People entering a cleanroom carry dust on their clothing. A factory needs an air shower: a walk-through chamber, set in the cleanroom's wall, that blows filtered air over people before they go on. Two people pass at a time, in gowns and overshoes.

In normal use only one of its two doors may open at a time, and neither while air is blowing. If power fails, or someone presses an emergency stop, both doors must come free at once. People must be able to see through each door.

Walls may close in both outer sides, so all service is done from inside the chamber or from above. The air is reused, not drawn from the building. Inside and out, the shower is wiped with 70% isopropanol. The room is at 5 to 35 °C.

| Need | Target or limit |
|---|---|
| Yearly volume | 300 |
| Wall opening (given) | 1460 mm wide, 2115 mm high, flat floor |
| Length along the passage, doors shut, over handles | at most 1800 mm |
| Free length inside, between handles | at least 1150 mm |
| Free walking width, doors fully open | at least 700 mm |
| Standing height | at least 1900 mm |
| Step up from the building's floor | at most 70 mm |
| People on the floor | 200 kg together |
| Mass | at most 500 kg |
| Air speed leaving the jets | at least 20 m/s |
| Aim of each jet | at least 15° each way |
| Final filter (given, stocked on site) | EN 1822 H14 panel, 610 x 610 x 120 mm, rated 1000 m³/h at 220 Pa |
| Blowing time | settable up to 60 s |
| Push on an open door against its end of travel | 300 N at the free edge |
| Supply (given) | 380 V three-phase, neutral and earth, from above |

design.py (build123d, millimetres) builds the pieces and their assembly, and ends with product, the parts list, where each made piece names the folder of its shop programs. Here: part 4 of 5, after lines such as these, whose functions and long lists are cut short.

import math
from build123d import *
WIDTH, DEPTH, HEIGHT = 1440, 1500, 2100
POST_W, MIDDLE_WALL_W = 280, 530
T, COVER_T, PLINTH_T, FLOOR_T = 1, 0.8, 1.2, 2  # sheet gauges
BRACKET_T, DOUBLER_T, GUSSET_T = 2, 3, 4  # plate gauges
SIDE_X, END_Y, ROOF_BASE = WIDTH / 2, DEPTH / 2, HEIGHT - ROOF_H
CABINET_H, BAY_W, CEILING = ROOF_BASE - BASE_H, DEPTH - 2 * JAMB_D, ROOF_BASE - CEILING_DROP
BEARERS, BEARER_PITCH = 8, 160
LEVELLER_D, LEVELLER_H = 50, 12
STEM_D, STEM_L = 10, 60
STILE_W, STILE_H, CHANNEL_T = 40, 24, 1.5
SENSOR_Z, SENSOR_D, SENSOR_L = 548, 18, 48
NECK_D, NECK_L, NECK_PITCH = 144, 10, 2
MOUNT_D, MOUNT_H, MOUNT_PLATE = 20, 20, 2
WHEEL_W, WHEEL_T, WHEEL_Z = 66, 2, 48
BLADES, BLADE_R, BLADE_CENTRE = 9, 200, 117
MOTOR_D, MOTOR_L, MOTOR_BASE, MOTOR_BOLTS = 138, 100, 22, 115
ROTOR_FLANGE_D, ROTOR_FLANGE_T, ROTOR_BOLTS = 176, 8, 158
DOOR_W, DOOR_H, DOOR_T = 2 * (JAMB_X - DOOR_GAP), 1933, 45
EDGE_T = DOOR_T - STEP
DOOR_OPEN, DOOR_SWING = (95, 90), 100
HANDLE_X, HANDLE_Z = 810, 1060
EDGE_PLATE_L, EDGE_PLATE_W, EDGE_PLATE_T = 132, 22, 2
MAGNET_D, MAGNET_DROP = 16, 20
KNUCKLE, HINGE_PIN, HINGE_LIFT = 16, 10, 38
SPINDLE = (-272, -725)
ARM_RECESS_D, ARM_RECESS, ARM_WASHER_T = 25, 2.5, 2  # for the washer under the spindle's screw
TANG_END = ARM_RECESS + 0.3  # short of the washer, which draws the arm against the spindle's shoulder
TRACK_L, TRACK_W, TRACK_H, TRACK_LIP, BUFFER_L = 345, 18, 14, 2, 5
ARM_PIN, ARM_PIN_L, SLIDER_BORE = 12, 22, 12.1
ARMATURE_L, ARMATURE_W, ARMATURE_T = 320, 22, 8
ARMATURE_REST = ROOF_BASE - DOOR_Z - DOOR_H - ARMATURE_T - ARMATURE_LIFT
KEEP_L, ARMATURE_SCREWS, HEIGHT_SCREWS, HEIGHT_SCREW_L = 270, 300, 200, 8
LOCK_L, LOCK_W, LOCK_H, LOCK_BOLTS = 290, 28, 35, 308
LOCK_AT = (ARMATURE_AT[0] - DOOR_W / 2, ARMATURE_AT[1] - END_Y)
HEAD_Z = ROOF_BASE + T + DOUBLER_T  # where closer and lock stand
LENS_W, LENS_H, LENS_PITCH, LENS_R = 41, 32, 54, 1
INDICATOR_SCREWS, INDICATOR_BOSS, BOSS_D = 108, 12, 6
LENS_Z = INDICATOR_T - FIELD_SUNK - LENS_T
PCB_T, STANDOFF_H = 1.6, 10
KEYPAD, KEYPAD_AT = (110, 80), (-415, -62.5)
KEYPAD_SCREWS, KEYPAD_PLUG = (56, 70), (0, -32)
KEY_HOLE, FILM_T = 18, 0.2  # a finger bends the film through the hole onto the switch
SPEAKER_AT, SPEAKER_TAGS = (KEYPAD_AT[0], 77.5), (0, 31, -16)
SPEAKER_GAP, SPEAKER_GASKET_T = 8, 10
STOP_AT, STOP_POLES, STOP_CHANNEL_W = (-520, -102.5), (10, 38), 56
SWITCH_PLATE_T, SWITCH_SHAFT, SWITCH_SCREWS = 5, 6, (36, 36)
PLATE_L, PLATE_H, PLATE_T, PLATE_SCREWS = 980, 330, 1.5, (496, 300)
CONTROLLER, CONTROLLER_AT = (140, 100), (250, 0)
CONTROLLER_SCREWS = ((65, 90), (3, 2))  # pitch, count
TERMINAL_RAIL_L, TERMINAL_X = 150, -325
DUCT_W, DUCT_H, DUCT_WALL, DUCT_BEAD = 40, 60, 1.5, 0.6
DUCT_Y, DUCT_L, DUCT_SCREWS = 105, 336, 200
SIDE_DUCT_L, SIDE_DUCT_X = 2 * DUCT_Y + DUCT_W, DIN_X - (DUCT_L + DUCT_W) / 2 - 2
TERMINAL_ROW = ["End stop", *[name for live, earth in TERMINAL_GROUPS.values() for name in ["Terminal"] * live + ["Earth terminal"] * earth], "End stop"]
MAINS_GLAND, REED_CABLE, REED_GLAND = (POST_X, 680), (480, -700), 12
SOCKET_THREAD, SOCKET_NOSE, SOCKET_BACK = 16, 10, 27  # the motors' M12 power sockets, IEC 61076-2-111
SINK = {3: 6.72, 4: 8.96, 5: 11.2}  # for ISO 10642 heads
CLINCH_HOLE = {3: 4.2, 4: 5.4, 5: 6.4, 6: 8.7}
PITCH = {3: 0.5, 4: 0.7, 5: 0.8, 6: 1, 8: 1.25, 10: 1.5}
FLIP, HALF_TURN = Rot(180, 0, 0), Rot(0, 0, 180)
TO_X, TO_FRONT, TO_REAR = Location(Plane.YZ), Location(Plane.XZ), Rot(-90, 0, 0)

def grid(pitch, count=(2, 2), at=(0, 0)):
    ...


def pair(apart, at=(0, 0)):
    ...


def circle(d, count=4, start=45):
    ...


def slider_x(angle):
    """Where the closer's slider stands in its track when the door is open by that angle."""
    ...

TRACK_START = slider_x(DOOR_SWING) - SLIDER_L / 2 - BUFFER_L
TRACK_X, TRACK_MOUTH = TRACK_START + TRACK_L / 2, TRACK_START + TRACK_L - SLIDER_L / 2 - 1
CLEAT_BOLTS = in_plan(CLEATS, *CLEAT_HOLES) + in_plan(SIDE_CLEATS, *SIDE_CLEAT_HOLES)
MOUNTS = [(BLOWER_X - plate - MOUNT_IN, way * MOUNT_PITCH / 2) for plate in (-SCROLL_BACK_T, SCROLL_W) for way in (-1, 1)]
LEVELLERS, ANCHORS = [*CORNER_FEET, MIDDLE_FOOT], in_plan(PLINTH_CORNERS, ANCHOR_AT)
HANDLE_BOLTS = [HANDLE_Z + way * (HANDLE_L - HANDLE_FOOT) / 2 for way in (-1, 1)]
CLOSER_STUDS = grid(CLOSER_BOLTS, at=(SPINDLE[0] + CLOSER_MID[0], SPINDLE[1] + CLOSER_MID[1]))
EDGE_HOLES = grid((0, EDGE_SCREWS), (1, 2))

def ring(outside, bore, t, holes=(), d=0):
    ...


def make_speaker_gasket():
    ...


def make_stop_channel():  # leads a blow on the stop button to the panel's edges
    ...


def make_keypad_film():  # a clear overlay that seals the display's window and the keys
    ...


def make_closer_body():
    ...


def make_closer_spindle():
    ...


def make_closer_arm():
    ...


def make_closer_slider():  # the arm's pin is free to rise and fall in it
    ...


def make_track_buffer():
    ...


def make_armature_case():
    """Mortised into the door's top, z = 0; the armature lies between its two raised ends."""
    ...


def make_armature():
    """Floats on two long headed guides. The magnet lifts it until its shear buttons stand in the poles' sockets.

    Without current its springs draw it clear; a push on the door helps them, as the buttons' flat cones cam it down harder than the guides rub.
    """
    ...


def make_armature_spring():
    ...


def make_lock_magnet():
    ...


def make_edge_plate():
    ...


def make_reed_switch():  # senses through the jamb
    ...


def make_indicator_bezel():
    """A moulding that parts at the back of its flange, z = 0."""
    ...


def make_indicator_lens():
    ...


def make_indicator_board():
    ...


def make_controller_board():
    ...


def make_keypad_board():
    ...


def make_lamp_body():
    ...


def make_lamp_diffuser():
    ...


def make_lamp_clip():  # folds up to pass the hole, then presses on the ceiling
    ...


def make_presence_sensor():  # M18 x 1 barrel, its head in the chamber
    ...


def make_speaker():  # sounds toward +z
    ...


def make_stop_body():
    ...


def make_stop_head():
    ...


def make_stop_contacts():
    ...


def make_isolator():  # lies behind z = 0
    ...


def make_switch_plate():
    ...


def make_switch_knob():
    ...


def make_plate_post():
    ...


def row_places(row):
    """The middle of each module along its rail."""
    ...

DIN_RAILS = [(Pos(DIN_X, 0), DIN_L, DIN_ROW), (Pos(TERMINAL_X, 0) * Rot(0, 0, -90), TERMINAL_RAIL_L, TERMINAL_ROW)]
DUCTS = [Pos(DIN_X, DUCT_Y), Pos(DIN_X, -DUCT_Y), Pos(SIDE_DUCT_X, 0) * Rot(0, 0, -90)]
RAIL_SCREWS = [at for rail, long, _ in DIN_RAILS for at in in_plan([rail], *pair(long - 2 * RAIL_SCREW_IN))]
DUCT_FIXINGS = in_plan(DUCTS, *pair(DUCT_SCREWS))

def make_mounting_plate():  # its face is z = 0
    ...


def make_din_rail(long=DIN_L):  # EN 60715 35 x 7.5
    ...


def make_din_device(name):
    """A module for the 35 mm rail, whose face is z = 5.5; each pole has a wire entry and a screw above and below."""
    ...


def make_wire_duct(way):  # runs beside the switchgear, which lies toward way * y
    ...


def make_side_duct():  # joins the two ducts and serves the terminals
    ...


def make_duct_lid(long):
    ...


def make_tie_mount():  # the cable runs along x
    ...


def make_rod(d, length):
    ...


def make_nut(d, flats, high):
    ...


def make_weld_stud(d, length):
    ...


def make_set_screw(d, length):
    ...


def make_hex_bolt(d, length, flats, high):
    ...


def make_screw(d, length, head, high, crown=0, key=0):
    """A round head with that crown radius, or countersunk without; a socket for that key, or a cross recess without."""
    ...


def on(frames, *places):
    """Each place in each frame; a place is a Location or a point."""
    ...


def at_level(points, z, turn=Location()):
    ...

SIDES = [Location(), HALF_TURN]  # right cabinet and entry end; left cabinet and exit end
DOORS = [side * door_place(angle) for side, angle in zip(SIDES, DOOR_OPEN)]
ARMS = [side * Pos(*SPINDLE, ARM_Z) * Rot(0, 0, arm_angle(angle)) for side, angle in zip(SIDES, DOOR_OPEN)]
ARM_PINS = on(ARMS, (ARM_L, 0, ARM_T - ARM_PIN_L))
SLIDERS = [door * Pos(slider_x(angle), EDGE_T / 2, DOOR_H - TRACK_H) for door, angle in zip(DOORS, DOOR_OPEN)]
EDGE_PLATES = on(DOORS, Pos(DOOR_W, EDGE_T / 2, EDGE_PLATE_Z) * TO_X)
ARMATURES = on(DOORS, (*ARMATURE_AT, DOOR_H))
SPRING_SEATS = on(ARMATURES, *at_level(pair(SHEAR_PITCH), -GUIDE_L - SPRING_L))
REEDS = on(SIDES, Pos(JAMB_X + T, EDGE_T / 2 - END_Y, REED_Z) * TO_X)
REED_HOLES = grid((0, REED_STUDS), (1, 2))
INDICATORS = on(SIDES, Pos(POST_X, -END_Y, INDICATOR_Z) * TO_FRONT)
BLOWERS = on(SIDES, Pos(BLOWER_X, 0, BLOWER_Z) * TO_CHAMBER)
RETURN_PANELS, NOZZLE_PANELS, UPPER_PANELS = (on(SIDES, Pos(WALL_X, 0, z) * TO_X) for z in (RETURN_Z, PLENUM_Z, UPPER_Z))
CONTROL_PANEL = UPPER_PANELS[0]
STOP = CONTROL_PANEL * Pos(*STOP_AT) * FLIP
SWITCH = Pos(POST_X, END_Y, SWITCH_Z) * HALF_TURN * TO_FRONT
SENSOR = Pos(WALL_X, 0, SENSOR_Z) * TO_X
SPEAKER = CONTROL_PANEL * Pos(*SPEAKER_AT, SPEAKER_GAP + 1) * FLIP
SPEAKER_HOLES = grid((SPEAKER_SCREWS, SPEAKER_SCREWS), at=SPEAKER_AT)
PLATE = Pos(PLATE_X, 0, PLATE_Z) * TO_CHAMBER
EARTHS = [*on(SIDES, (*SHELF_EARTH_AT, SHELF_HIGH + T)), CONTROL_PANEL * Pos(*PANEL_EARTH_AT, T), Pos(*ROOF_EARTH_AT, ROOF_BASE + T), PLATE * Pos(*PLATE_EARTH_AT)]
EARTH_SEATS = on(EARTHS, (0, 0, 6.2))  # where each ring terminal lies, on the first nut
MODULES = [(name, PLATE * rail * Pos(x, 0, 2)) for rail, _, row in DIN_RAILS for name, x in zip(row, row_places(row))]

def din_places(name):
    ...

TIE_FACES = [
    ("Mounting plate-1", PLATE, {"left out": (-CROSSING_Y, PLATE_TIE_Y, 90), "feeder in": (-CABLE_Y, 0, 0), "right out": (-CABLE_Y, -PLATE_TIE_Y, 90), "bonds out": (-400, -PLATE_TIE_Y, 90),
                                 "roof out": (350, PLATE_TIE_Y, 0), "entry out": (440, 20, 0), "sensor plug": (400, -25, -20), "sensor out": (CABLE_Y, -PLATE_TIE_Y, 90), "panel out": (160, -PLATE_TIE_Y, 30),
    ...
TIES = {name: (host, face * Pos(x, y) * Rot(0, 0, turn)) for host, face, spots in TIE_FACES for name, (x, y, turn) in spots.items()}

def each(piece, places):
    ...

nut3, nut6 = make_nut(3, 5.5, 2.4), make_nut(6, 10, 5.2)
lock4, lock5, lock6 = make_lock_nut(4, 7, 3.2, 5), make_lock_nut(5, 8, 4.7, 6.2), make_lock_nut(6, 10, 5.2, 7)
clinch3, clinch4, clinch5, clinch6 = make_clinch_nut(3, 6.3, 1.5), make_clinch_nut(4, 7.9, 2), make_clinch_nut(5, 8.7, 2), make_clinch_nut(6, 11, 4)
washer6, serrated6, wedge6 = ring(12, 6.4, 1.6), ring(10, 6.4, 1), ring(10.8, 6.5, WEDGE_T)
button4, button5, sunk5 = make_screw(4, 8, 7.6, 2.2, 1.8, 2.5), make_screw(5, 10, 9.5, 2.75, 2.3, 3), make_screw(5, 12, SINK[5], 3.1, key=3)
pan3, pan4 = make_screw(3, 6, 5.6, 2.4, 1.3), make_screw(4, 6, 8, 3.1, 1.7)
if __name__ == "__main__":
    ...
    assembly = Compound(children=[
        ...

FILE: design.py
        *each(make_track_buffer(), on(DOORS, Pos(TRACK_START, EDGE_T / 2, DOOR_H - TRACK_H / 2) * TO_X)),  # Track buffer
        *each(make_closer_slider(), SLIDERS),  # Closer slider
        *each(make_closer_arm(), ARMS),  # Closer arm
        *each(make_rod(ARM_PIN, ARM_PIN_L), ARM_PINS),  # Arm pin
        *each(make_closer_body(), on(SIDES, (*SPINDLE, HEAD_Z))),  # Closer body
        *each(make_closer_spindle(), ARMS),  # Closer spindle
        *each(ring(24, 8.4, ARM_WASHER_T), on(ARMS, Pos(0, 0, ARM_RECESS) * FLIP)),  # Arm washer
        *each(make_screw(8, 16, 13, 1.5, 0.5, 4), on(ARMS, Pos(0, 0, ARM_RECESS - ARM_WASHER_T) * FLIP)),  # Arm screw
        *each(make_rod(6, 16), on(SIDES, *at_level(CLOSER_STUDS, ROOF_BASE + T))),  # Closer stud
        *each(lock6, on(SIDES, *at_level(CLOSER_STUDS, HEAD_Z + 4))),  # Closer nut
        *each(make_armature_case(), ARMATURES),  # Armature case
        *each(make_armature(), on(ARMATURES, (0, 0, ARMATURE_REST))),  # Lock armature
        *each(make_set_screw(5, HEIGHT_SCREW_L), on(ARMATURES, *at_level(pair(HEIGHT_SCREWS), HEIGHT_SCREW_L))),  # Height screw
        *each(make_armature_spring(), SPRING_SEATS),  # Armature spring
        *each(clinch4, on(ARMATURES, *at_level(pair(ARMATURE_SCREWS), -T, FLIP))),  # Armature nut
        *each(make_screw(4, 12, SINK[4], 2.48, key=2.5), on(ARMATURES, *at_level(pair(ARMATURE_SCREWS), ARMATURE_T))),  # Armature screw
        *each(make_lock_magnet(), on(SIDES, (*LOCK_AT, HEAD_Z))),  # Magnetic lock
        *each(make_rod(4, 12), on(SIDES, *at_level(pair(LOCK_BOLTS, LOCK_AT), ROOF_BASE + T))),  # Lock stud
        *each(lock4, on(SIDES, *at_level(pair(LOCK_BOLTS, LOCK_AT), HEAD_Z + 3))),  # Lock fixing nut
        *each(make_edge_plate(), EDGE_PLATES),  # Edge plate
        *each(make_rod(MAGNET_D, 8), on(EDGE_PLATES, (0, -MAGNET_DROP, EDGE_PLATE_T - 8))),  # Sensor magnet
        *each(clinch3, on(EDGE_PLATES, *at_level(EDGE_HOLES, -T, FLIP))),  # Edge plate nut
        *each(make_screw(3, 8, SINK[3], 1.86, key=2), on(EDGE_PLATES, *at_level(EDGE_HOLES, EDGE_PLATE_T))),  # Edge plate screw
        *each(make_reed_switch(), REEDS),  # Reed switch
        *each(make_rod(3, 8), on(REEDS, *at_level(REED_HOLES, -T))),  # Reed stud
        *each(nut3, on(REEDS, *at_level(REED_HOLES, 3))),  # Reed nut

        *each(make_indicator_bezel(), INDICATORS),  # Indicator bezel
        *each(make_indicator_lens(), on(INDICATORS, (-LENS_PITCH / 2, 0, LENS_Z))),  # Red lens
        *each(make_indicator_lens(), on(INDICATORS, (LENS_PITCH / 2, 0, LENS_Z))),  # Green lens
        *each(make_indicator_board(), on(INDICATORS, (0, 0, -INDICATOR_BOSS - PCB_T))),  # Indicator board
        *each(make_screw(2.9, 9.5, 5.5, 2.4, 1), on(INDICATORS, *at_level(pair(INDICATOR_SCREWS), -INDICATOR_BOSS - PCB_T, FLIP))),  # Indicator screw
        Pos(0, 0, CEILING) * make_lamp_body(),  # Lamp body-1
        Pos(0, 0, CEILING) * make_lamp_diffuser(),  # Lamp diffuser-1
        *each(make_lamp_clip(), on(SIDES, (0, 0, CEILING))),  # Lamp clip
        SENSOR * make_presence_sensor(),  # Presence sensor-1
        SENSOR * Pos(0, 0, T) * make_nut(SENSOR_D, 24, 4),  # Sensor nut-1
        CONTROL_PANEL * Pos(*KEYPAD_AT, -FILM_T) * make_keypad_film(),  # Keypad film-1
        CONTROL_PANEL * Pos(*KEYPAD_AT, STANDOFF_H + PCB_T) * Rot(0, 180, 0) * make_keypad_board(),  # Keypad board-1
        PLATE * Pos(*CONTROLLER_AT, STANDOFF_H - PLATE_T) * make_controller_board(),  # Controller board-1
        *each(ring(CLINCH_HOLE[3], 3, STANDOFF_H), on([CONTROL_PANEL], *grid(KEYPAD_SCREWS, at=KEYPAD_AT)) + on([PLATE], *at_level(grid(*CONTROLLER_SCREWS, CONTROLLER_AT), -PLATE_T))),  # Board standoff
        *each(pan3, on([CONTROL_PANEL], *at_level(grid(KEYPAD_SCREWS, at=KEYPAD_AT), STANDOFF_H + PCB_T)) + on([PLATE], *at_level(grid(*CONTROLLER_SCREWS, CONTROLLER_AT), STANDOFF_H - PLATE_T + PCB_T))),  # Board screw
        SPEAKER * make_speaker(),  # Speaker-1
        CONTROL_PANEL * Pos(*SPEAKER_AT, (T + SPEAKER_GAP - SPEAKER_GASKET_T) / 2) * make_speaker_gasket(),  # Speaker gasket-1
        *each(ring(CLINCH_HOLE[3], 3, SPEAKER_GAP), on([CONTROL_PANEL], *SPEAKER_HOLES)),  # Speaker standoff
        *each(pan3, on([CONTROL_PANEL], *at_level(SPEAKER_HOLES, SPEAKER_GAP + 1))),  # Speaker screw
        CONTROL_PANEL * Pos(STOP_AT[0], 0, T) * make_stop_channel(),  # Stop channel-1
        STOP * make_stop_body(),  # Emergency stop body-1
        STOP * make_stop_head(),  # Emergency stop head-1
        STOP * Pos(0, 0, -T - CHANNEL_T - 6) * ring(29, 22, 6),  # Emergency stop nut-1
        STOP * make_stop_contacts(),  # Emergency stop contacts-1
        SWITCH * Pos(0, 0, -T) * make_isolator(),  # Isolator-1
        SWITCH * make_switch_plate(),  # Isolator plate-1
        SWITCH * Pos(0, 0, SWITCH_PLATE_T + 0.1) * make_switch_knob(),  # Isolator knob-1
        *each(make_screw(4, 12, 8, 3.1, 1.7), on([SWITCH], *at_level(grid(SWITCH_SCREWS), SWITCH_PLATE_T))),  # Isolator screw
        *each(make_plate_post(), on([PLATE], *on(SIDES, (MIDDLE_WALL_W / 2 - T, 0, -PLATE_T)))),  # Plate post
        *each(clinch5, on([PLATE], *at_level(grid(PLATE_SCREWS), -PLATE_T - BRACKET_T, FLIP))),  # Plate post nut
        PLATE * make_mounting_plate(),  # Mounting plate-1
        *each(button5, on([PLATE], *grid(PLATE_SCREWS))),  # Mounting plate screw
        PLATE * DIN_RAILS[0][0] * make_din_rail(),  # DIN rail-1
        PLATE * DIN_RAILS[1][0] * make_din_rail(TERMINAL_RAIL_L),  # Terminal rail-1
        PLATE * DUCTS[0] * make_wire_duct(-1),  # Upper duct-1
        PLATE * DUCTS[1] * make_wire_duct(1),  # Lower duct-1
        PLATE * DUCTS[2] * make_side_duct(),  # Side duct-1
        *each(make_duct_lid(DUCT_L), on([PLATE], *DUCTS[:2])),  # Duct lid
        PLATE * DUCTS[2] * make_duct_lid(SIDE_DUCT_L),  # Side duct lid-1
        *each(clinch4, on([PLATE], *at_level(RAIL_SCREWS + DUCT_FIXINGS, -PLATE_T, FLIP))),  # Rail nut
        *each(pan4, on([PLATE], *at_level(RAIL_SCREWS, 1), *at_level(DUCT_FIXINGS, DUCT_WALL))),  # Rail screw
        *each(make_din_device("End stop"), din_places("End stop")),  # End stop
        *each(make_din_device("Earth terminal"), din_places("Earth terminal")),  # Earth terminal
        *each(make_din_device("Main breaker"), din_places("Main breaker")),  # Main breaker
        *each(make_din_device("Contactor"), din_places("Contactor")),  # Contactor
        *each(make_din_device("Motor breaker"), din_places("Motor breaker")),  # Motor breaker
        *each(make_din_device("Control breaker"), din_places("Control breaker")),  # Control breaker
        *each(make_din_device("Power supply"), din_places("Power supply")),  # Power supply
        *each(make_din_device("Terminal"), din_places("Terminal")),  # Terminal
        *each(make_weld_stud(6, 20), EARTHS[:-1]),  # Earth stud
        EARTHS[-1] * Pos(0, 0, -PLATE_T) * FLIP * make_hex_bolt(6, 20, 10, 4),  # Earth bolt-1
        EARTHS[-1] * serrated6,  # Earth bolt washer-1
        *each(nut6, on(EARTHS, (0, 0, 1))),  # Earth nut
        *each(ring(14, 6.1, 1.4), on(EARTH_SEATS, (0, 0, 1))),  # Earth washer
        *each(nut6, on(EARTH_SEATS, (0, 0, 2.4))),  # Earth top nut
        *each(make_tie_mount(), [place for _, place in TIES.values()]),  # Tie mount
    ])

    STEEL, HARD_STEEL, BRUSHED, MIRROR = "stainless steel 304", "stainless steel 420", "stainless steel 304", "chrome"

    def thread(d, start, end, male=False, pitch=None):
        return {"male": male, "d": d, "pitch": pitch or PITCH[d], "from": list(start), "to": list(end)}

    def made(count, material=STEEL, finish=BRUSHED, **more):
        return count, {"material": material, "finish": finish, **more}

    def standard(count, name):
        return count, {"bought": name, "material": STEEL, "finish": BRUSHED}

    def clinched(count, name):  # hardened, to bite into stainless sheet
        return count, {"bought": name, "material": HARD_STEEL, "finish": BRUSHED}

    def unit(count, name, material, finish, grams, **more):
        return count, {"bought": name, "material": material, "finish": finish, "grams": grams, **more}

    def weld_nut(count, d, high, grams):
        return unit(count, f"hexagon weld nut M{d}, DIN 929, A2", STEEL, BRUSHED, grams, threads=[thread(d, (0, 0, 0), (0, 0, high))])

    def sealant(count, grams):
        return unit(count, f"neutral-cure cleanroom silicone sealant, {grams} g", "silicone", "grey rubber", grams)

    MOTOR = "external-rotor motor 138, three-phase 380 V 650 W input, 2800 rpm"
    HEPA_UNIT = "HEPA filter H14 610 x 610 x 120, 1000 m3/h at 220 Pa"
    PREFILTER_UNIT = "panel prefilter G4 860 x 325 x 15"
    MOUNT = "rubber buffer mount 20 x 20 M6, stud 18 mm and tapped hole"
    WEDGES = "wedge lock washer pair M6, DIN 25201, 6.5 x 10.8 x 2.2"
    SERRATED = "serrated safety washer M6, 6.4 x 10 x 1"
    NOZZLE = "stainless eyeball nozzle for air showers, rim 155, bore 30, mirror-polished"
    HINGE = "stainless cleanroom door flag hinge 120 x 80 x 4, lift-off, with bearing ring"
    CLOSER = "concealed overhead door closer EN 1154 size 3, spring and hydraulic brake, with back-check, self-closing from every angle"
    LAMP = "LED downlight 135, 24 V 9 W, with two clips"
    ARMATURE = "floating armature 320 x 22 for a shear lock, in a mortise case with two return springs"
    STOP_BUTTON = "emergency stop button 22 mm, 40 mm head, twist release"
    SWITCH_HANDLE = "lockable rotary handle 50 x 50 with detents"
    SWITCHGEAR = ("PA6-GF30 V0", "light grey plastic")

    PIECES = {
        "Floor": made(1), "Floor bearer": made(BEARERS), "Plinth": made(2), "Plinth nut": weld_nut(2 * len(CLEAT_BOLTS + MOUNTS), 6, 5, 3.1),
        "Panel pin": unit(8, "self-clinching pilot pin 4 x 8, ribbed under the head, for a 4.5 hole", HARD_STEEL, BRUSHED, 0.9),
        "Plinth stiffener": made(4), "Plinth gusset": made(8), "Plinth saddle": made(2), "Foot lock nut": standard(2 * len(LEVELLERS), "ISO4032 M10"),
        "Anchor hole bung": unit(8, "flanged rubber bung for a 12 mm hole", "rubber EPDM", "black rubber", 2),
        "Gusset weld nut": weld_nut(8, STEM_D, 8, 10.8), "Saddle weld nut": weld_nut(2, STEM_D, 8, 10.8), "Floor sealant": sealant(2, 45),
        "Levelling foot": unit(2 * len(LEVELLERS), "stainless levelling foot M10 x 60, base 50, socket in the stem, 400 kg", STEEL, BRUSHED, 178,
                               threads=[thread(STEM_D, (0, 0, LEVELLER_H), (0, 0, LEVELLER_H + STEM_L), True)]),

        "Latch shell": made(2), "Isolator shell": made(1), "Hinge shell": made(1), "Middle wall": made(2),
        "Lower divider": made(2), "Upper divider": made(2), "Divider nut": clinched(4, "CLINCH M5"),
        "Seat strip": made(4), "Conduit": made(4), "Cleat": made(12), "Cleat washer": standard(24, "ISO7089 M6"), "Cleat bolt": standard(24, "ISO4017 M6x12"),
        "Side cleat": made(16), "Side cleat washer": standard(16, "ISO7089 M6"), "Side cleat bolt": standard(16, "ISO4017 M6x12"),
        "Jamb stile": made(4), "Stile nut": clinched(8, "CLINCH M5"), "Jamb stop": made(4),
        "Wall stiffener": made(12), "Joint sealant": sealant(4, 85), "Corner sealant": sealant(8, 25), "Middle sealant": sealant(4, 15),
        "Motor cable grommet": unit(4, "conduit end grommet 25, cable 6 to 7 mm", "rubber EPDM", "black rubber", 6),
        "Signal cable grommet": unit(2, "conduit end grommet 25, cable 4 to 5 mm", "rubber EPDM", "black rubber", 6.5),
        "Blind grommet": unit(2, "conduit end grommet 25, closed", "rubber EPDM", "black rubber", 7),
        "Hinge backing": made(12), "Pressure box back": made(2), "Pressure box front": made(2),
        "Box stiffener": made(2), "Box stay": made(4), "Filter lug": made(8), "Filter lug nut": clinched(8, "CLINCH M6"),
        "HEPA filter frame": unit(2, HEPA_UNIT, "aluminium 6063-T6", "aluminium", 3200),
        "HEPA filter media": unit(2, HEPA_UNIT, "glass fibre paper", "white paper", 2700),
        "HEPA filter gasket": unit(2, HEPA_UNIT, "foam", "black rubber", 40),
        "Filter clamp": made(4), "Filter sleeve": made(8), "Filter clamp washer": unit(8, SERRATED, STEEL, BRUSHED, 0.4), "Filter clamp screw": standard(8, "ISO4762 M6x100"),

        "Scroll back": made(2), "Scroll wrap": made(2), "Scroll front": made(2), "Outlet flange": made(2), "Outlet spigot": made(2), "Outlet collar": made(2, "foam", "black rubber"),
        "Fan motor stator": unit(2, MOTOR, "aluminium and steel", "aluminium", 5200, threads=[thread(6, (*at, 0), (*at, 14)) for at in circle(MOTOR_BOLTS)]),
        "Fan motor rotor": unit(2, MOTOR, "aluminium and steel", "black paint", 3000, threads=[thread(5, (*at, WHEEL_Z), (*at, WHEEL_Z - ROTOR_FLANGE_T)) for at in circle(ROTOR_BOLTS)]),
        "Motor lock washer": unit(8, WEDGES, STEEL, BRUSHED, 1), "Motor bolt": standard(8, "ISO4017 M6x16"),
        "Impeller disc": made(2, "aluminium 5052-H32", "aluminium"), "Impeller vane": made(2 * BLADES, "aluminium 5052-H32", "aluminium"),
        "Impeller shroud": made(2, "aluminium 5052-H32", "aluminium"),
        "Impeller lock washer": unit(8, "wedge lock washer pair M5, DIN 25201, 5.4 x 10.8 x 2.2", STEEL, BRUSHED, 1.2), "Impeller screw": standard(8, "ISO4762 M5x12"),
        "Inlet stud": clinched(8, "STUD M5x16"), "Inlet ring": made(2), "Inlet guard": made(2), "Inlet nut": standard(8, "ISO7040 M5"),
        "Rubber mount foot": unit(8, MOUNT, "zinc steel", "zinc steel", 8.6, threads=[thread(6, (0, 0, 0), (0, 0, -18), True)]),
        "Rubber mount body": unit(8, MOUNT, "rubber NR", "black rubber", 5.6),
        "Rubber mount cap": unit(8, MOUNT, "zinc steel", "zinc steel", 5.8, threads=[thread(6, (0, 0, MOUNT_H), (0, 0, MOUNT_H - 6))]),
        "Mount washer": unit(4, SERRATED, STEEL, BRUSHED, 0.4), "Mount bolt": standard(4, "ISO4017 M6x8"),
        "Rear mount washer": unit(4, WEDGES, STEEL, BRUSHED, 1), "Rear mount bolt": standard(4, "ISO4017 M6x10"), "Socket bracket": made(2),
        "Power socket": unit(2, "M12 power panel socket, S-coded 3 + PE, 630 V 12 A, rear mount, moulded on its cable", "brass and PA6", "nickel", 24,
                             threads=[thread(SOCKET_THREAD, (0, 0, BRACKET_T), (0, 0, -SOCKET_NOSE), True, 1.5)]),
        "Socket nut": unit(2, "panel nut M16 x 1.5", "brass", "nickel", 2.8, threads=[thread(SOCKET_THREAD, (0, 0, 0), (0, 0, 3), pitch=1.5)]),

        "Nozzle panel": made(2), "Panel rib": made(8), "Rib end": made(8), "Rib hook": made(8), "Panel edge lip": made(4), "Panel side lip": made(4),
        "Panel ear": made(8), "Ear screw": standard(8, "ISO7380 M5x10"), "Panel gasket": made(2, "foam", "black rubber"),
        "Nozzle dish": unit(18, NOZZLE, STEEL, MIRROR, 150, threads=[thread(NECK_D, (0, 0, 0), (0, 0, NECK_L), True, NECK_PITCH)]),
        "Nozzle ball": unit(18, NOZZLE, STEEL, MIRROR, 53), "Friction ring": unit(18, NOZZLE, "silicone", "white rubber", 5.5),
        "Nozzle nut": unit(18, "pressed ring nut M144 x 2 for an eyeball nozzle", STEEL, BRUSHED, 23, threads=[thread(NECK_D, (0, 0, 0), (0, 0, NECK_L - 2 * T), pitch=NECK_PITCH)]),
        "Sensor return panel": made(1), "Return panel": made(1),
        "Prefilter frame": unit(2, PREFILTER_UNIT, "aluminium 6063-T6", "aluminium", 280), "Prefilter media": unit(2, PREFILTER_UNIT, "felt", "white felt", 150),
        "Prefilter gasket": unit(2, PREFILTER_UNIT, "foam", "black rubber", 24),
        "Prefilter rail": made(4), "Prefilter end rail": made(4), "Prefilter stud": clinched(8, "STUD M4x12"), "Prefilter keeper": made(8), "Prefilter wing nut": standard(8, "DIN315 M4"),
        "Control panel": made(1), "Stop channel": made(1), "Upper panel": made(1), "Panel screw": standard(4, "ISO7380 M5x10"),
        "Panel lug": made(4), "Upper panel screw": standard(4, "ISO7380 M4x10"), "Ceiling gasket": made(2, "foam", "black rubber"),
        "Service hatch": made(1), "Hatch gasket": made(1, "foam", "black rubber"), "Hatch nut": clinched(8, "CLINCH M4"), "Hatch screw": standard(8, "ISO7380 M4x8"),

        "Roof pan": made(1), "Ceiling": made(1), "Roof fascia": made(2), "Roof beam": made(2),
        "Roof nut": unit(2 * len(CLEAT_BOLTS), "serrated flange nut M6, DIN 6923, A2", STEEL, BRUSHED, 3.8, threads=[thread(6, (0, 0, 0), (0, 0, 6))]),
        "Roof stiffener": made(4), "Head plate": made(2), "Lifting lug": made(4),
        "Roof cover": made(1), "Roof inlet cover": made(1), "Roof side cover": made(1), "Cover nut": clinched(28, "CLINCH M4"), "Cover screw": standard(28, "ISO7380 M4x8"),
        "Rating plate": made(1, "PET", "#ccd4e0 plastic"),
        "Roof bushing": unit(9, "open snap bushing for a 25 mm hole, 1 mm panel", "PA6", "black plastic", 1.2),
        "Divider gland": unit(2, "sealing cable gland M12 x 1.5, cable 3.5 to 7 mm", "PA6", "light grey plastic", 4, threads=[thread(REED_GLAND, (0, 0, 0), (0, 0, -8), True, 1.5)]),
        "Divider gland nut": unit(2, "gland locknut M12 x 1.5, nylon", "PA6", "light grey plastic", 1, threads=[thread(REED_GLAND, (0, 0, 0), (0, 0, 5), pitch=1.5)]),
        "Cable gland": unit(1, "sealing cable gland M20 x 1.5, cable 7 to 13 mm", "PA6", "light grey plastic", 13, threads=[thread(20, (0, 0, 0), (0, 0, -9), True, 1.5)]),
        "Gland nut": unit(1, "gland locknut M20 x 1.5, nylon", "PA6", "light grey plastic", 2, threads=[thread(20, (0, 0, 0), (0, 0, 6), pitch=1.5)]),

        "Door outer pan": made(2), "Door inner pan": made(2), "Door hinge stile": made(2), "Door latch stile": made(2),
        "Door core": unit(2, "aluminium honeycomb 43 thick, cell 19, cut to size", "aluminium 3003-H14", "aluminium", 1130),
        "Window liner": made(4, finish=MIRROR),
        "Glazing gasket": unit(4, "glazing gasket H section 20 x 8, joined to a ring 650 x 1190", "rubber EPDM", "black rubber", 480),
        "Window pane": unit(4, "toughened glass 626 x 1166 x 4, corners R43", "glass", "clear", 7280),
        "Door seal": unit(2, "hollow D-section door seal 14 high, wall 0.6, with a stop rib, joined to a frame", "silicone", "black rubber", 460),
        "Inner handle": unit(2, "pull handle 400 x 60, tapped M8", "aluminium", "#3c3d40 paint", 650, threads=[thread(8, (0, z - HANDLE_Z, 0), (0, z - HANDLE_Z, 22)) for z in HANDLE_BOLTS]),
        "Outer handle": unit(2, "pull handle 400 x 50, counterbored for M8", "aluminium", "#3c3d40 paint", 630),
        "Handle spacer": made(4), "Handle screw": standard(4, "ISO4762 M8x80"),
        "Hinge frame leaf": unit(6, HINGE, STEEL, BRUSHED, 178), "Hinge ring": unit(6, HINGE, "brass", "brass", 1), "Hinge door leaf": unit(6, HINGE, STEEL, BRUSHED, 116),
        "Hinge screw": standard(48, "ISO10642 M5x12"),  # set with thread lock, as are the screws of handles, arms and armatures
        "Closer track": made(2), "Track end": made(2), "Track buffer": made(2, "rubber PU", "black rubber"), "Closer slider": made(2, "acetal (POM)", "white plastic"),
        "Closer arm": made(2, "stainless steel 1.4462"), "Arm pin": standard(2, "ISO2338 12x22"),
        "Closer body": unit(2, CLOSER, "aluminium A380", "grey paint", 2100),
        "Closer spindle": unit(2, CLOSER, "steel C45", "zinc steel", 130, threads=[thread(8, (0, 0, TANG_END), (0, 0, 20))]),
        "Arm washer": unit(2, "large washer M8, ISO 7093, 8.4 x 24 x 2, A2", STEEL, BRUSHED, 6.3),
        "Arm screw": unit(2, "ultra-low-head socket screw M8 x 16, head 13 x 1.5, A2", STEEL, BRUSHED, 7.5, threads=[thread(8, (0, 0, 0), (0, 0, -16), True)]),
        "Closer stud": clinched(8, "STUD M6x16"), "Closer nut": standard(8, "ISO7040 M6"),
        "Armature case": unit(2, ARMATURE, "aluminium 6063-T6", "aluminium", 180), "Height screw": standard(4, "ISO4026 M5x8"),
        "Lock armature": unit(2, ARMATURE, "mild steel S235", "zinc steel", 400, threads=[thread(5, (*at, 0), (*at, ARMATURE_T)) for at in pair(HEIGHT_SCREWS)]),
        "Armature spring": unit(4, ARMATURE, "stainless spring steel 301", BRUSHED, 0.4),
        "Armature nut": clinched(4, "CLINCH M4"), "Armature screw": standard(4, "ISO10642 M4x12"),
        "Magnetic lock": unit(2, "concealed electromagnetic shear lock 24 V 6 W, fail-safe, with bond contact", "aluminium and steel", "aluminium", 1400),
        "Lock stud": clinched(4, "STUD M4x12"), "Lock fixing nut": standard(4, "ISO10511 M4"),
        "Edge plate": made(2, finish=MIRROR), "Sensor magnet": unit(2, "MAGNET 16x8", "hard ferrite", "black ferrite", 8),
        "Edge plate nut": clinched(4, "CLINCH M3"), "Edge plate screw": standard(4, "ISO10642 M3x8"),
        "Reed switch": unit(2, "reed switch 50 x 14 x 9, 24 V 0.5 A, with lead", "ABS", "white plastic", 10), "Reed stud": clinched(4, "STUD M3x8"), "Reed nut": standard(4, "ISO4032 M3"),

        "Indicator bezel": made(2, "ABS", "black plastic"),
        "Red lens": made(2, "PC", "#d01820 plastic", folder="indicator_lens"), "Green lens": made(2, "PC", "#10a050 plastic", folder="indicator_lens"),
        "Indicator board": made(2, "FR4", "green plastic"), "Indicator screw": standard(4, "TAPPING 2.9x9.5"),
        "Lamp body": unit(1, LAMP, "aluminium", "white paint", 160), "Lamp diffuser": unit(1, LAMP, "PC", "white plastic", 40),
        "Lamp clip": unit(2, LAMP, "stainless spring steel 301", BRUSHED, 3.5, flexible=True),
        "Presence sensor": unit(1, "infrared diffuse sensor M18 with background suppression, 700 mm, PNP 24 V", "ABS", "black plastic", 40, threads=[thread(SENSOR_D, (0, 0, 0), (0, 0, 35), True, 1)]),
        "Sensor nut": unit(1, "panel nut M18 x 1", "PA6", "black plastic", 1, threads=[thread(SENSOR_D, (0, 0, 0), (0, 0, 4), pitch=1)]),
        "Keypad film": made(1, "PC", "clear"), "Keypad board": made(1, "FR4", "green plastic"), "Controller board": made(1, "FR4", "green plastic"),
        "Board standoff": clinched(10, "STANDOFF M3x10"), "Board screw": standard(10, "ISO7045 M3x6"),
        "Speaker": unit(1, "voice loudspeaker, frame 66 square, 8 ohm, 5 W", "zinc steel", "zinc steel", 138),
        "Speaker gasket": made(1, "foam", "black rubber"), "Speaker standoff": clinched(4, "STANDOFF M3x8"), "Speaker screw": standard(4, "ISO7045 M3x6"),
        "Emergency stop body": unit(1, STOP_BUTTON, "PA6", "yellow plastic", 14, threads=[thread(22, (0, 0, -0.5), (0, 0, -13), True, 1.5)]),
        "Emergency stop head": unit(1, STOP_BUTTON, "PA6", "red plastic", 14),
        "Emergency stop nut": unit(1, "fixing ring M22 x 1.5", "PA6", "grey plastic", 4, threads=[thread(22, (0, 0, 0), (0, 0, 6), pitch=1.5)]),
        "Emergency stop contacts": unit(1, "snap-on contact block 2 NC, 240 V 3 A", "PA6", "grey plastic", 28),
        "Plate post": made(2), "Plate post nut": clinched(4, "CLINCH M5"),
        "Mounting plate": made(1, "galvanised steel DX51D", "zinc steel"), "Mounting plate screw": standard(4, "ISO7380 M5x10"),
        "DIN rail": unit(1, "mounting rail EN 60715 35 x 7.5, 320 long", "zinc steel", "zinc steel", 111),
        "Terminal rail": unit(1, "mounting rail EN 60715 35 x 7.5, 150 long", "zinc steel", "zinc steel", 52),
        **{name: unit(1, f"slotted wiring duct 40 x 60, {long} long", "PVC", "grey plastic", round(0.25 * long)) for name, long in (("Upper duct", DUCT_L), ("Lower duct", DUCT_L), ("Side duct", SIDE_DUCT_L))},
        "Duct lid": unit(2, f"snap-on lid for wiring duct 40, {DUCT_L} long", "PVC", "grey plastic", 31),
        "Side duct lid": unit(1, f"snap-on lid for wiring duct 40, {SIDE_DUCT_L} long", "PVC", "grey plastic", 23),
        "Rail nut": clinched(10, "CLINCH M4"), "Rail screw": standard(10, "ISO7045 M4x6"),
        "Tie mount": unit(len(TIES), "self-adhesive cable tie mount 25 x 25", "PA6", "white plastic", 1.6),
        "End stop": unit(4, "clip-on rail end stop", *SWITCHGEAR, 8),
        "Earth terminal": unit(TERMINAL_ROW.count("Earth terminal"), "rail earth terminal 2.5 mm2", "PA6-GF30 V0", "#9ab820 plastic", 10),
        "Isolator": unit(1, "panel switch disconnector 4-pole 25 A 400 V, with earth terminal", *SWITCHGEAR, 150, threads=[thread(4, (*at, 0), (*at, -8)) for at in grid(SWITCH_SCREWS)]),
        "Isolator plate": unit(1, SWITCH_HANDLE, "PA6", "yellow plastic", 13), "Isolator knob": unit(1, SWITCH_HANDLE, "PA6", "red plastic", 17), "Isolator screw": standard(4, "ISO7045 M4x12"),
        "Main breaker": unit(1, "circuit breaker 4-pole C10 400 V", *SWITCHGEAR, 272),
        "Contactor": unit(1, "contactor 3-pole 9 A, coil 24 V DC", *SWITCHGEAR, 130),
        "Motor breaker": unit(2, "motor circuit breaker 3-pole 1 to 1.6 A, 400 V, with auxiliary contact", *SWITCHGEAR, 260),
        "Control breaker": unit(1, "circuit breaker 1-pole C6 230 V", *SWITCHGEAR, 67),
        "Power supply": unit(1, "rail power supply 24 V 2.5 A 60 W", *SWITCHGEAR, 330),
        "Terminal": unit(TERMINAL_ROW.count("Terminal"), "rail terminal 2.5 mm2 24 A", *SWITCHGEAR, 7.3),
        "Earth stud": unit(4, "weld stud M6 x 20, ISO 13918 PT, A2", STEEL, BRUSHED, 4, threads=[thread(6, (0, 0, 1), (0, 0, 20), True)]),
        "Earth bolt": standard(1, "ISO4017 M6x20"), "Earth bolt washer": unit(1, SERRATED, STEEL, BRUSHED, 0.4),  # a stud doesn't weld on the galvanised plate
        "Earth nut": standard(5, "ISO4032 M6"), "Earth washer": unit(5, "serrated conical lock washer M6, NF E 25-511, 6.1 x 14 x 1.4", STEEL, BRUSHED, 1.3), "Earth top nut": standard(5, "ISO4032 M6"),
    }

    def share(name, k=0, shares=1):
        """The k-th of so many equal shares of a piece's copies."""
        count = PIECES[name][0] // shares
        return [f"{name}-{k * count + n + 1}" for n in range(count)]

    def side(k, *names):
        """These pieces' copies in the right cabinet or at the entry (0), in the left cabinet or at the exit (1)."""
        return [copy for name in names for copy in share(name, k, 2)]

    def point(place, *at):
        return [round(v, 4) for v in (place * Pos(*at or (0, 0, 0))).position]

    def way(place, *along):
        return [round(v, 6) for v in (place * Pos(*along)).position - place.position]

    def put(copies, place, *moves, **more):
        """A step of the order; the moves lead from the seat outward, in the frame of place. A number is a move along its z."""
        path = [way(place, *(move if isinstance(move, tuple) else (0, 0, move))) for move in moves]
        return {"put": [copies] if isinstance(copies, str) else copies, "path": path, **more}

    JOINS = []

    def join(copies, to, how):
        JOINS.extend([copy, other, how] for copy in ([copies] if isinstance(copies, str) else copies) for other in ([to] if isinstance(to, str) else to))
        return copies

    def group(name, *steps):
        return {"group": name, "steps": list(steps)}

    WORLD, ENDS, HANDS = Location(), ("entry", "exit"), ("right", "left")

    TIE_MOUNTS = {name: f"Tie mount-{n}" for n, name in enumerate(TIES, 1)}

    def stick(hosts, place, *moves):
        """Steps for the tie mounts on these copies: off the face, then by the moves."""
        return [{"put": join([TIE_MOUNTS[name] for name in spots], host, "glue"), "path": [way(face, 0, 0, 55)] + put([], place, *moves)["path"]} for host, face, spots in TIE_FACES if host in hosts]

    def earth_steps(n, place, *moves):
        return [put(f"{name}-{n}", place, *moves) for name in ("Earth nut", "Earth washer", "Earth top nut")]

    def studded(sheet, fasteners, place, *moves, how="press"):
        """A sheet with its self-clinching or welded fasteners, which go on before it is welded in."""
        return group(sheet.lower(), put(sheet, place, 100), put(join(fasteners, sheet, how), place, *moves))

    def weld_in(sheet, to, place, *moves):
        return put(f"@{join(sheet, to, 'weld').lower()}", place, *moves)

    def caulk(beads, to):
        return {"put": join(beads, to, "glue"), "in_place": "poured"}

    def base_steps():  # TIG stitches from below, unbroken seams at the sills; the tread's long edges are sealed once the base is passivated
        steps = [put("Floor-1", WORLD, 100), put(join(share("Panel pin", 0, 2), "Floor-1", "press"), WORLD, -80), put(join(share("Floor bearer"), "Floor-1", "weld"), WORLD, -100)]
        for k in (0, 1):
            plinth, saddle = side(k, "Plinth", "Plinth saddle")
            steps += [studded(saddle, side(k, "Saddle weld nut"), WORLD, -80, how="weld"),
                      group(plinth.lower(), put(plinth, WORLD, 100), weld_in(saddle, plinth, WORLD, -80), put(join(side(k, "Plinth nut"), plinth, "weld"), WORLD, -80)),
                      weld_in(plinth, ["Floor-1", *share("Floor bearer")], SIDES[k], (100, 0, 0)), put(join(side(k, "Plinth stiffener", "Plinth gusset"), plinth, "weld"), WORLD, -80)]
        for nut, gusset in zip(share("Gusset weld nut"), share("Plinth gusset")):
            join(nut, gusset, "weld")
        return [*steps, put(share("Gusset weld nut"), WORLD, -80), put(share("Levelling foot"), WORLD, -100), put(share("Foot lock nut"), WORLD, 50),
                *[put(join(side(k, "Anchor hole bung"), side(k, "Plinth"), "press"), WORLD, 50) for k in (0, 1)], *[caulk(side(k, "Floor sealant"), side(k, "Plinth")) for k in (0, 1)]]

    def cabinet_steps(k):  # spot-welded seams; dividers and pressure box TIG-welded and sealed
        here, wall, hinge = SIDES[k], NOZZLE_PANELS[k], ("Isolator shell-1", "Hinge shell-1")[k]
        middle, latch, low, high, back, front = side(k, "Middle wall", "Latch shell", "Lower divider", "Upper divider", "Pressure box back", "Pressure box front")
        cleats, strips = side(k, "Cleat"), side(k, "Seat strip")
        for copy, sheet in zip(cleats + side(k, "Side cleat"), [latch, middle, hinge] * 2 + [latch, latch, hinge, hinge] * 2):
            join(copy, sheet, "weld")
        for copy, sheet in zip(side(k, "Panel lug", "Jamb stile", "Jamb stop"), [latch, hinge] * 3):
            join(copy, sheet, "weld")
        stiles, lugs = join(side(k, "Jamb stile"), [low, high], "weld"), side(k, "Filter lug")
        stays = [join(stay, [lug, high], "weld") for stay, lug in zip(side(k, "Box stay"), lugs[1:3])]
        hats = [join(share("Wall stiffener", 3 * k + n, 6), sheet, "glue") for n, sheet in enumerate([hinge, middle, latch])]
        grommets = ([share("Signal cable grommet"), side(0, "Motor cable grommet")], [side(1, "Motor cable grommet"), share("Blind grommet")])[k]
        round_jamb = [(0, 170, 0), (-400, 0, 0)]
        posts = share("Plate post") if k == 0 else []
        return [
            *[studded(post, share("Plate post nut", 1 - n, 2), PLATE, -50) for n, post in enumerate(posts)],
            studded(low, side(k, "Divider nut"), here, (10, 0, 0), -60), studded(high, f"Earth stud-{k + 1}", here, 60, how="weld"), studded(latch, side(k, "Reed stud"), wall, -30),
            studded(stiles[0], side(k, "Stile nut"), wall, 50), *[studded(lug, nut, wall, 100) for lug, nut in zip(lugs, side(k, "Filter lug nut"))],
            group(f"pressure box {k + 1}", put(back, here, 900), put(join(side(k, "Box stiffener"), back, "weld"), wall, -200), put(join(front, back, "weld"), wall, -200),
                  *[weld_in(lug, back, wall, 100) for lug in lugs], weld_in(low, [back, front], here, -100), put(join(side(k, "Outlet spigot"), low, "weld"), here, -100)),
            group(f"cabinet {k + 1}", put(middle, wall, 100), weld_in(latch, middle, here, (0, -100, 0)), put(join(hinge, middle, "weld"), here, (0, 100, 0)),
                  *[put(copies, here, (-60, 0, 0), (0, 300 * (n - 1), 0), (-400, 0, 0)) for n, copies in enumerate(hats)],
                  put(f"@pressure box {k + 1}", here, -1400), weld_in(high, [middle, latch, hinge], here, 450),
                  *[put(stay, here, (0, 40 - 80 * n, -10), (-400, 0, 0)) for n, stay in enumerate(stays)],
                  put(join(strips[0], join(low, [middle, latch, hinge], "weld"), "weld"), wall, -30), put(join(strips[1], high, "weld"), wall, -30),
                  put(join(side(k, "Conduit"), [low, high], "weld"), here, 1400),
                  *[weld_in(post, middle, PLATE, 400) for post in posts], put(side(k, "Panel lug", "Jamb stop"), wall, -30),
                  *[put(share("Cleat", 2 * k + n, 4) + share("Side cleat", 2 * k + n, 4), here, 120 * n - 60) for n in (0, 1)],
                  *[put(stile, here, (0, 60 - 120 * n, 0), (-400, 0, 0)) for n, stile in enumerate([f"@{stiles[0].lower()}", stiles[1]])],
                  put(join(side(k, "Socket bracket"), (hinge, latch)[k], "weld"), wall, -400),
                  *[caulk(share("Corner sealant", 2 * k + n, 4) + share("Middle sealant", 2 * k + n, 4), shelf) for n, shelf in enumerate([low, high])],
                  put(side(k, "Power socket"), here, 20, (-400, 0, 0)), put(side(k, "Socket nut"), here, -40, (-400, 0, 0)),
                  put(side(k, "Divider gland"), here, 60, *round_jamb), put(side(k, "Divider gland nut"), here, -30, *round_jamb),
                  *[put(join(bung, conduit, "press"), here, 60 - 120 * n, (-400, 0, 0)) for bungs, conduit in zip(grommets, side(k, "Conduit")) for n, bung in enumerate(bungs)],
                  *stick([latch], here, *round_jamb), *stick([hinge, low, high], here, (-400, 0, 0))),
            put(f"@cabinet {k + 1}", here, 100), *bolt_steps(k, 0), caulk(side(k, "Joint sealant")[:1], side(k, "Plinth"))]

    def bolt_steps(k, level):
        """The bolts through a cabinet's lower (0) or upper (1) cleats, from inside the bay."""
        rise, out = 60 - 120 * level, [(-400, 0, 0), (0, -DEPTH, 0)]
        steps = [put(share(name, 6 * k + 3 * level + n, 12), SIDES[k], rise, *([(0, 220 * (1 - n), 0)] if n != 1 else []), *out) for n in range(3) for name in ("Cleat washer", "Cleat bolt")]
        return steps + [put(share(name, 2 * k + level, 4), SIDES[k], rise, *out) for name in ("Side cleat washer", "Side cleat bolt")]

    def roof_steps():
        pan, ceiling, bushings, nuts = "Roof pan-1", "Ceiling-1", share("Roof bushing"), [share("Cover nut", n, 7) for n in range(7)]
        return [
            *[studded(plate, side(k, "Closer stud", "Lock stud"), WORLD, -30) for k, plate in enumerate(share("Head plate"))],
            *[studded(beam, nuts[3 * k + 1] + nuts[3 * k + 2], SIDES[k], -10, (80, 0, 0)) for k, beam in enumerate(share("Roof beam"))],
            *[studded(fascia, nuts[3 * k + 3], SIDES[k], -10, (-80, 0, 0)) for k, fascia in enumerate(share("Roof fascia"))],
            studded(ceiling, share("Panel pin", 1, 2), WORLD, 50),
            group("roof", put(pan, WORLD, 200), put(join("Earth stud-4", pan, "weld"), WORLD, 200),
                  *[put(join(nuts[0][k::2], pan, "press"), SIDES[k], -10, (0, 40, 0), 50) for k in (0, 1)],
                  *[weld_in(plate, pan, SIDES[k], 10, (0, 40, 0), 200) for k, plate in enumerate(share("Head plate"))], *[weld_in(beam, pan, WORLD, 200) for beam in share("Roof beam")],
                  *[put(join(side(k, "Lifting lug"), [pan, *side(k, "Roof beam")], "weld"), SIDES[k], (-10, 0, 0), 200) for k in (0, 1)],
                  *[weld_in(fascia, pan, SIDES[k], (100, 0, 0)) for k, fascia in enumerate(share("Roof fascia"))],
                  weld_in(ceiling, pan, WORLD, -50),  # TIG: unbroken seams at the head stops, stitches along the bays
                  put(join(share("Roof stiffener", 0, 2), ceiling, "glue"), WORLD, 200),
                  put(join(bushings[:5], pan, "snap"), WORLD, -50), *[put(join(bushings[5 + 2 * k:7 + 2 * k], side(k, "Roof beam"), "snap"), SIDES[k], (-30, 0, 0), 150) for k in (0, 1)],
                  put(join("Rating plate-1", pan, "glue"), WORLD, (0, -20, 0)), *stick([pan, ceiling, *share("Roof stiffener")], WORLD, 150), *earth_steps(4, WORLD, 200)),
            put("@roof", WORLD, 100), *bolt_steps(0, 1), *bolt_steps(1, 1), put(share("Roof nut"), WORLD, 200), caulk(share("Joint sealant")[1::2], pan)]

    def blower_steps(k):
        here = BLOWERS[k]
        back, wrap, front, flange, disc, shroud = side(k, "Scroll back", "Scroll wrap", "Scroll front", "Outlet flange", "Impeller disc", "Impeller shroud")
        vanes, out = side(k, "Impeller vane"), [500, (DEPTH, 0, 0)]
        bolts = [put(side(k, f"Rear mount {part}", f"Mount {part}")[n::2], here, (0, 15, 0), (80 - 160 * n, 0, 0), *out) for part in ("washer", "bolt") for n in (0, 1)]
        return [
            group(f"impeller {k + 1}", put(disc, here, 50), put(join(vanes, disc, "weld"), here, 50), put(join(shroud, vanes, "weld"), here, 50)),  # TIG, then balanced
            group(f"blower {k + 1}", put(front, here, 50), put(join(side(k, "Inlet stud"), front, "press"), here, -30), put(join(wrap, front, "weld"), here, -50),
                  put(join(back, wrap, "weld"), here, -60), put(join(flange, [back, wrap, front], "weld"), here, (0, 30, 0)),
                  put(side(k, "Fan motor stator", "Fan motor rotor"), here, 200), put(side(k, "Motor lock washer"), here, -30), put(side(k, "Motor bolt"), here, -40),
                  put(f"@impeller {k + 1}", here, 150), put(side(k, "Impeller lock washer"), here, 150), put(side(k, "Impeller screw"), here, 150),
                  put(side(k, "Inlet ring"), here, 80), put(side(k, "Inlet guard"), here, 50), put(side(k, "Inlet nut"), here, 50), *stick([back], here),
                  put(join(side(k, "Outlet collar"), flange, "glue"), here, (0, 30, 0))),
            *[put([f"Rubber mount {part}-{4 * k + n + 1}" for part in ("foot", "body", "cap")], here, (0, 50, 0), *out) for n in range(4)],
            put(f"@blower {k + 1}", here, (0, 1, 0), *out), *bolts]  # the collar slides in under a slip sheet

    def door_steps(k):
        here, arm, end = DOORS[k], ARMS[k], SIDES[k]
        outer, inner, core, track = side(k, "Door outer pan", "Door inner pan", "Door core", "Closer track")
        gaskets, panes, inward, outward = side(k, "Glazing gasket"), side(k, "Window pane"), (0, 150, 0), (0, -150, 0)
        return [
            group(f"{ENDS[k]} track", put(join(track, outer, "weld"), here, 30), put(join(side(k, "Track end"), track, "weld"), here, 30)),
            group(f"{ENDS[k]} door", put(outer, here, inward),
                  put(join(side(k, "Armature nut"), outer, "press"), here, -30, inward), put(join(side(k, "Edge plate nut"), outer, "press"), here, (-30, 0, 0), inward),
                  put(join(share("Hinge backing", 2 + k, 4), outer, "weld"), here, (20, 0, 0), inward), put(f"@{ENDS[k]} track", here, -30, inward),
                  put(join(side(k, "Door hinge stile", "Door latch stile"), outer, "weld"), here, inward),
                  put(join(core, outer, "glue"), here, inward), put(side(k, "Handle spacer"), here, inward), put(join(inner, core, "glue"), here, inward),
                  put(gaskets[0], here, outward), put(panes[0], here, outward), *[put(join(liner, gaskets, "glue"), here, inward) for liner in side(k, "Window liner")],
                  put(gaskets[1], here, inward), put(panes[1], here, inward), put(join(side(k, "Door seal"), [outer, inner], "glue"), here, inward),
                  put(side(k, "Inner handle"), here, inward), put(side(k, "Outer handle"), here, outward), put(side(k, "Handle screw"), here, outward),
                  put(side(k, "Armature case", "Lock armature", "Armature spring"), here, 40), put(side(k, "Armature screw", "Height screw"), here, 30),
                  put(side(k, "Edge plate"), here, (30, 0, 0)), put(side(k, "Edge plate screw") + join(side(k, "Sensor magnet"), side(k, "Edge plate"), "glue"), here, (30, 0, 0)),
                  put(join(side(k, "Track buffer"), side(k, "Track end"), "glue"), here, 40),
                  put(side(k, "Hinge door leaf"), here, outward), put(share("Hinge screw", 2 + k, 4), here, outward)),
            put(share("Hinge backing", k, 4), end, (-30, 30, 0), (0, 190, 0), (400, 0, 0), (0, -DEPTH, 0)),
            put(side(k, "Hinge frame leaf", "Hinge ring"), end, outward), put(share("Hinge screw", k, 4), end, outward),
            put(f"@{ENDS[k]} door", end, HINGE_LIFT + 5, outward),
            group(f"{ENDS[k]} arm", put(side(k, "Closer arm"), arm, 30), put(join(side(k, "Arm pin"), side(k, "Closer arm"), "weld"), arm, -30), put(side(k, "Closer slider"), arm, -30)),
            put(f"@{ENDS[k]} arm", here, (TRACK_MOUTH - slider_x(DOOR_OPEN[k]), 0, 0), 200),
            put(side(k, "Closer body", "Closer spindle"), end, 30, (0, 40, 0), 160), put(side(k, "Closer nut"), end, 60, (0, 40, 0), 160),
            *[put(side(k, name), end, -60, (0, -1000, 0)) for name in ("Arm washer", "Arm screw")],
            put(side(k, "Magnetic lock"), end, 30, (0, 40, 0), 160), put(side(k, "Lock fixing nut"), end, 30, (0, 40, 0), 160),
            put(side(k, "Reed switch"), end, (40, 0, 0), (0, 220, 0), (-300, 0, 0), (0, -1500, 0)), put(side(k, "Reed nut"), end, (40, 0, 0), (0, 220, 0), (-300, 0, 0), (0, -1500, 0))]

    def indicator_steps(k):
        here, bezel = INDICATORS[k], join(side(k, "Indicator bezel"), side(k, "Latch shell"), "snap")
        return [group(f"indicator {k + 1}", put(bezel, here, 30), put(join(side(k, "Red lens", "Green lens"), bezel, "glue"), here, 20), put(side(k, "Indicator board"), here, -30), put(side(k, "Indicator screw"), here, -30)),
                put(f"@indicator {k + 1}", here, 1000)]

    MODULE_COPIES = {f"{name}-{[other for other, _ in MODULES[:n + 1]].count(name)}": place for n, (name, place) in enumerate(MODULES)}

    def electric_steps():
        plate, rails, ducts, out = "Mounting plate-1", ["DIN rail-1", "Terminal rail-1"], ["Upper duct-1", "Lower duct-1", "Side duct-1"], [600, (2200, 0, 0)]
        slides = [long / 2 + 40 - x for _, long, row in DIN_RAILS for x in row_places(row)]
        for k, rail in enumerate(rails):
            join(side(k, "End stop"), rail, "clamp")
        return [
            group("switchgear", put(plate, PLATE, 50), put(join(share("Board standoff")[4:] + share("Rail nut"), plate, "press"), PLATE, -30),
                  put(rails + ducts, PLATE, 80), put(share("Rail screw"), PLATE, 80), put("Earth bolt-1", PLATE, -30), put("Earth bolt washer-1", PLATE, 80), *earth_steps(5, PLATE, 80), *stick([plate], PLATE, 30),
                  *[put(copy, place, (slide, 0, 0), 150) for (copy, place), slide in zip(MODULE_COPIES.items(), slides)],
                  put("Controller board-1", PLATE, 150), put(share("Board screw")[4:], PLATE, 150),
                  *[put(join(lid, duct, "snap"), PLATE, 100) for lid, duct in zip([*share("Duct lid"), "Side duct lid-1"], ducts)]),
            put("@switchgear", PLATE, *out), put(share("Mounting plate screw"), PLATE, *out),
            *[step for k in (0, 1) for step in earth_steps(k + 1, SIDES[k], 80, (-500, 0, 0), (0, -2200, 0))],
            put(["Lamp body-1", "Lamp diffuser-1", *join(share("Lamp clip"), "Ceiling-1", "snap")], WORLD, -100, (0, -1800, 0)),  # the clips are sprung arms without a barb
            put("Isolator-1", WORLD, (0, -220, 0), (-400, 0, 0), (0, -2200, 0)), put(["Isolator plate-1", "Isolator knob-1"], SWITCH, 50), put(share("Isolator screw"), SWITCH, 50)]

    def cover_steps():
        return [group("inlet cover", put("Roof inlet cover-1", WORLD, 30), put("Cable gland-1", WORLD, 30), put("Gland nut-1", WORLD, -30)),
                group("middle cover", put("Roof cover-1", WORLD, 30), put(join(share("Roof stiffener", 1, 2), "Roof cover-1", "weld"), WORLD, -30)),  # spot-welded
                put("@inlet cover", WORLD, 30), put("@middle cover", WORLD, 50), put("Roof side cover-1", WORLD, 50), put(share("Cover screw"), WORLD, 50)]

    def control_panel_group():
        here, panel = CONTROL_PANEL, "Control panel-1"
        return group("control panel", put(panel, here, 50), put(join(share("Board standoff")[:4] + share("Speaker standoff"), panel, "press"), here, -30),
                     put(join(share("Hatch nut"), panel, "press"), here, 30), put(join("Earth stud-3", panel, "weld"), here, 30),
                     put(join("Ceiling gasket-1", panel, "glue"), here, (0, 20, 0)), put(join("Speaker gasket-1", panel, "glue"), here, 30),
                     put(join("Keypad film-1", panel, "glue"), here, -20), put(join("Stop channel-1", panel, "glue"), here, 50), *earth_steps(3, here, 50), *stick([panel], here),
                     put(["Keypad board-1", "Speaker-1"], here, 50), put(share("Board screw")[:4] + share("Speaker screw"), here, 60),
                     put(["Emergency stop body-1", "Emergency stop head-1"], here, -30), put("Emergency stop nut-1", here, 60), put(join("Emergency stop contacts-1", "Emergency stop body-1", "snap"), here, 60))

    def upper_panel_group():
        return group("upper panel", put("Upper panel-1", WORLD, 50), put(join("Ceiling gasket-2", "Upper panel-1", "glue"), WORLD, 20))
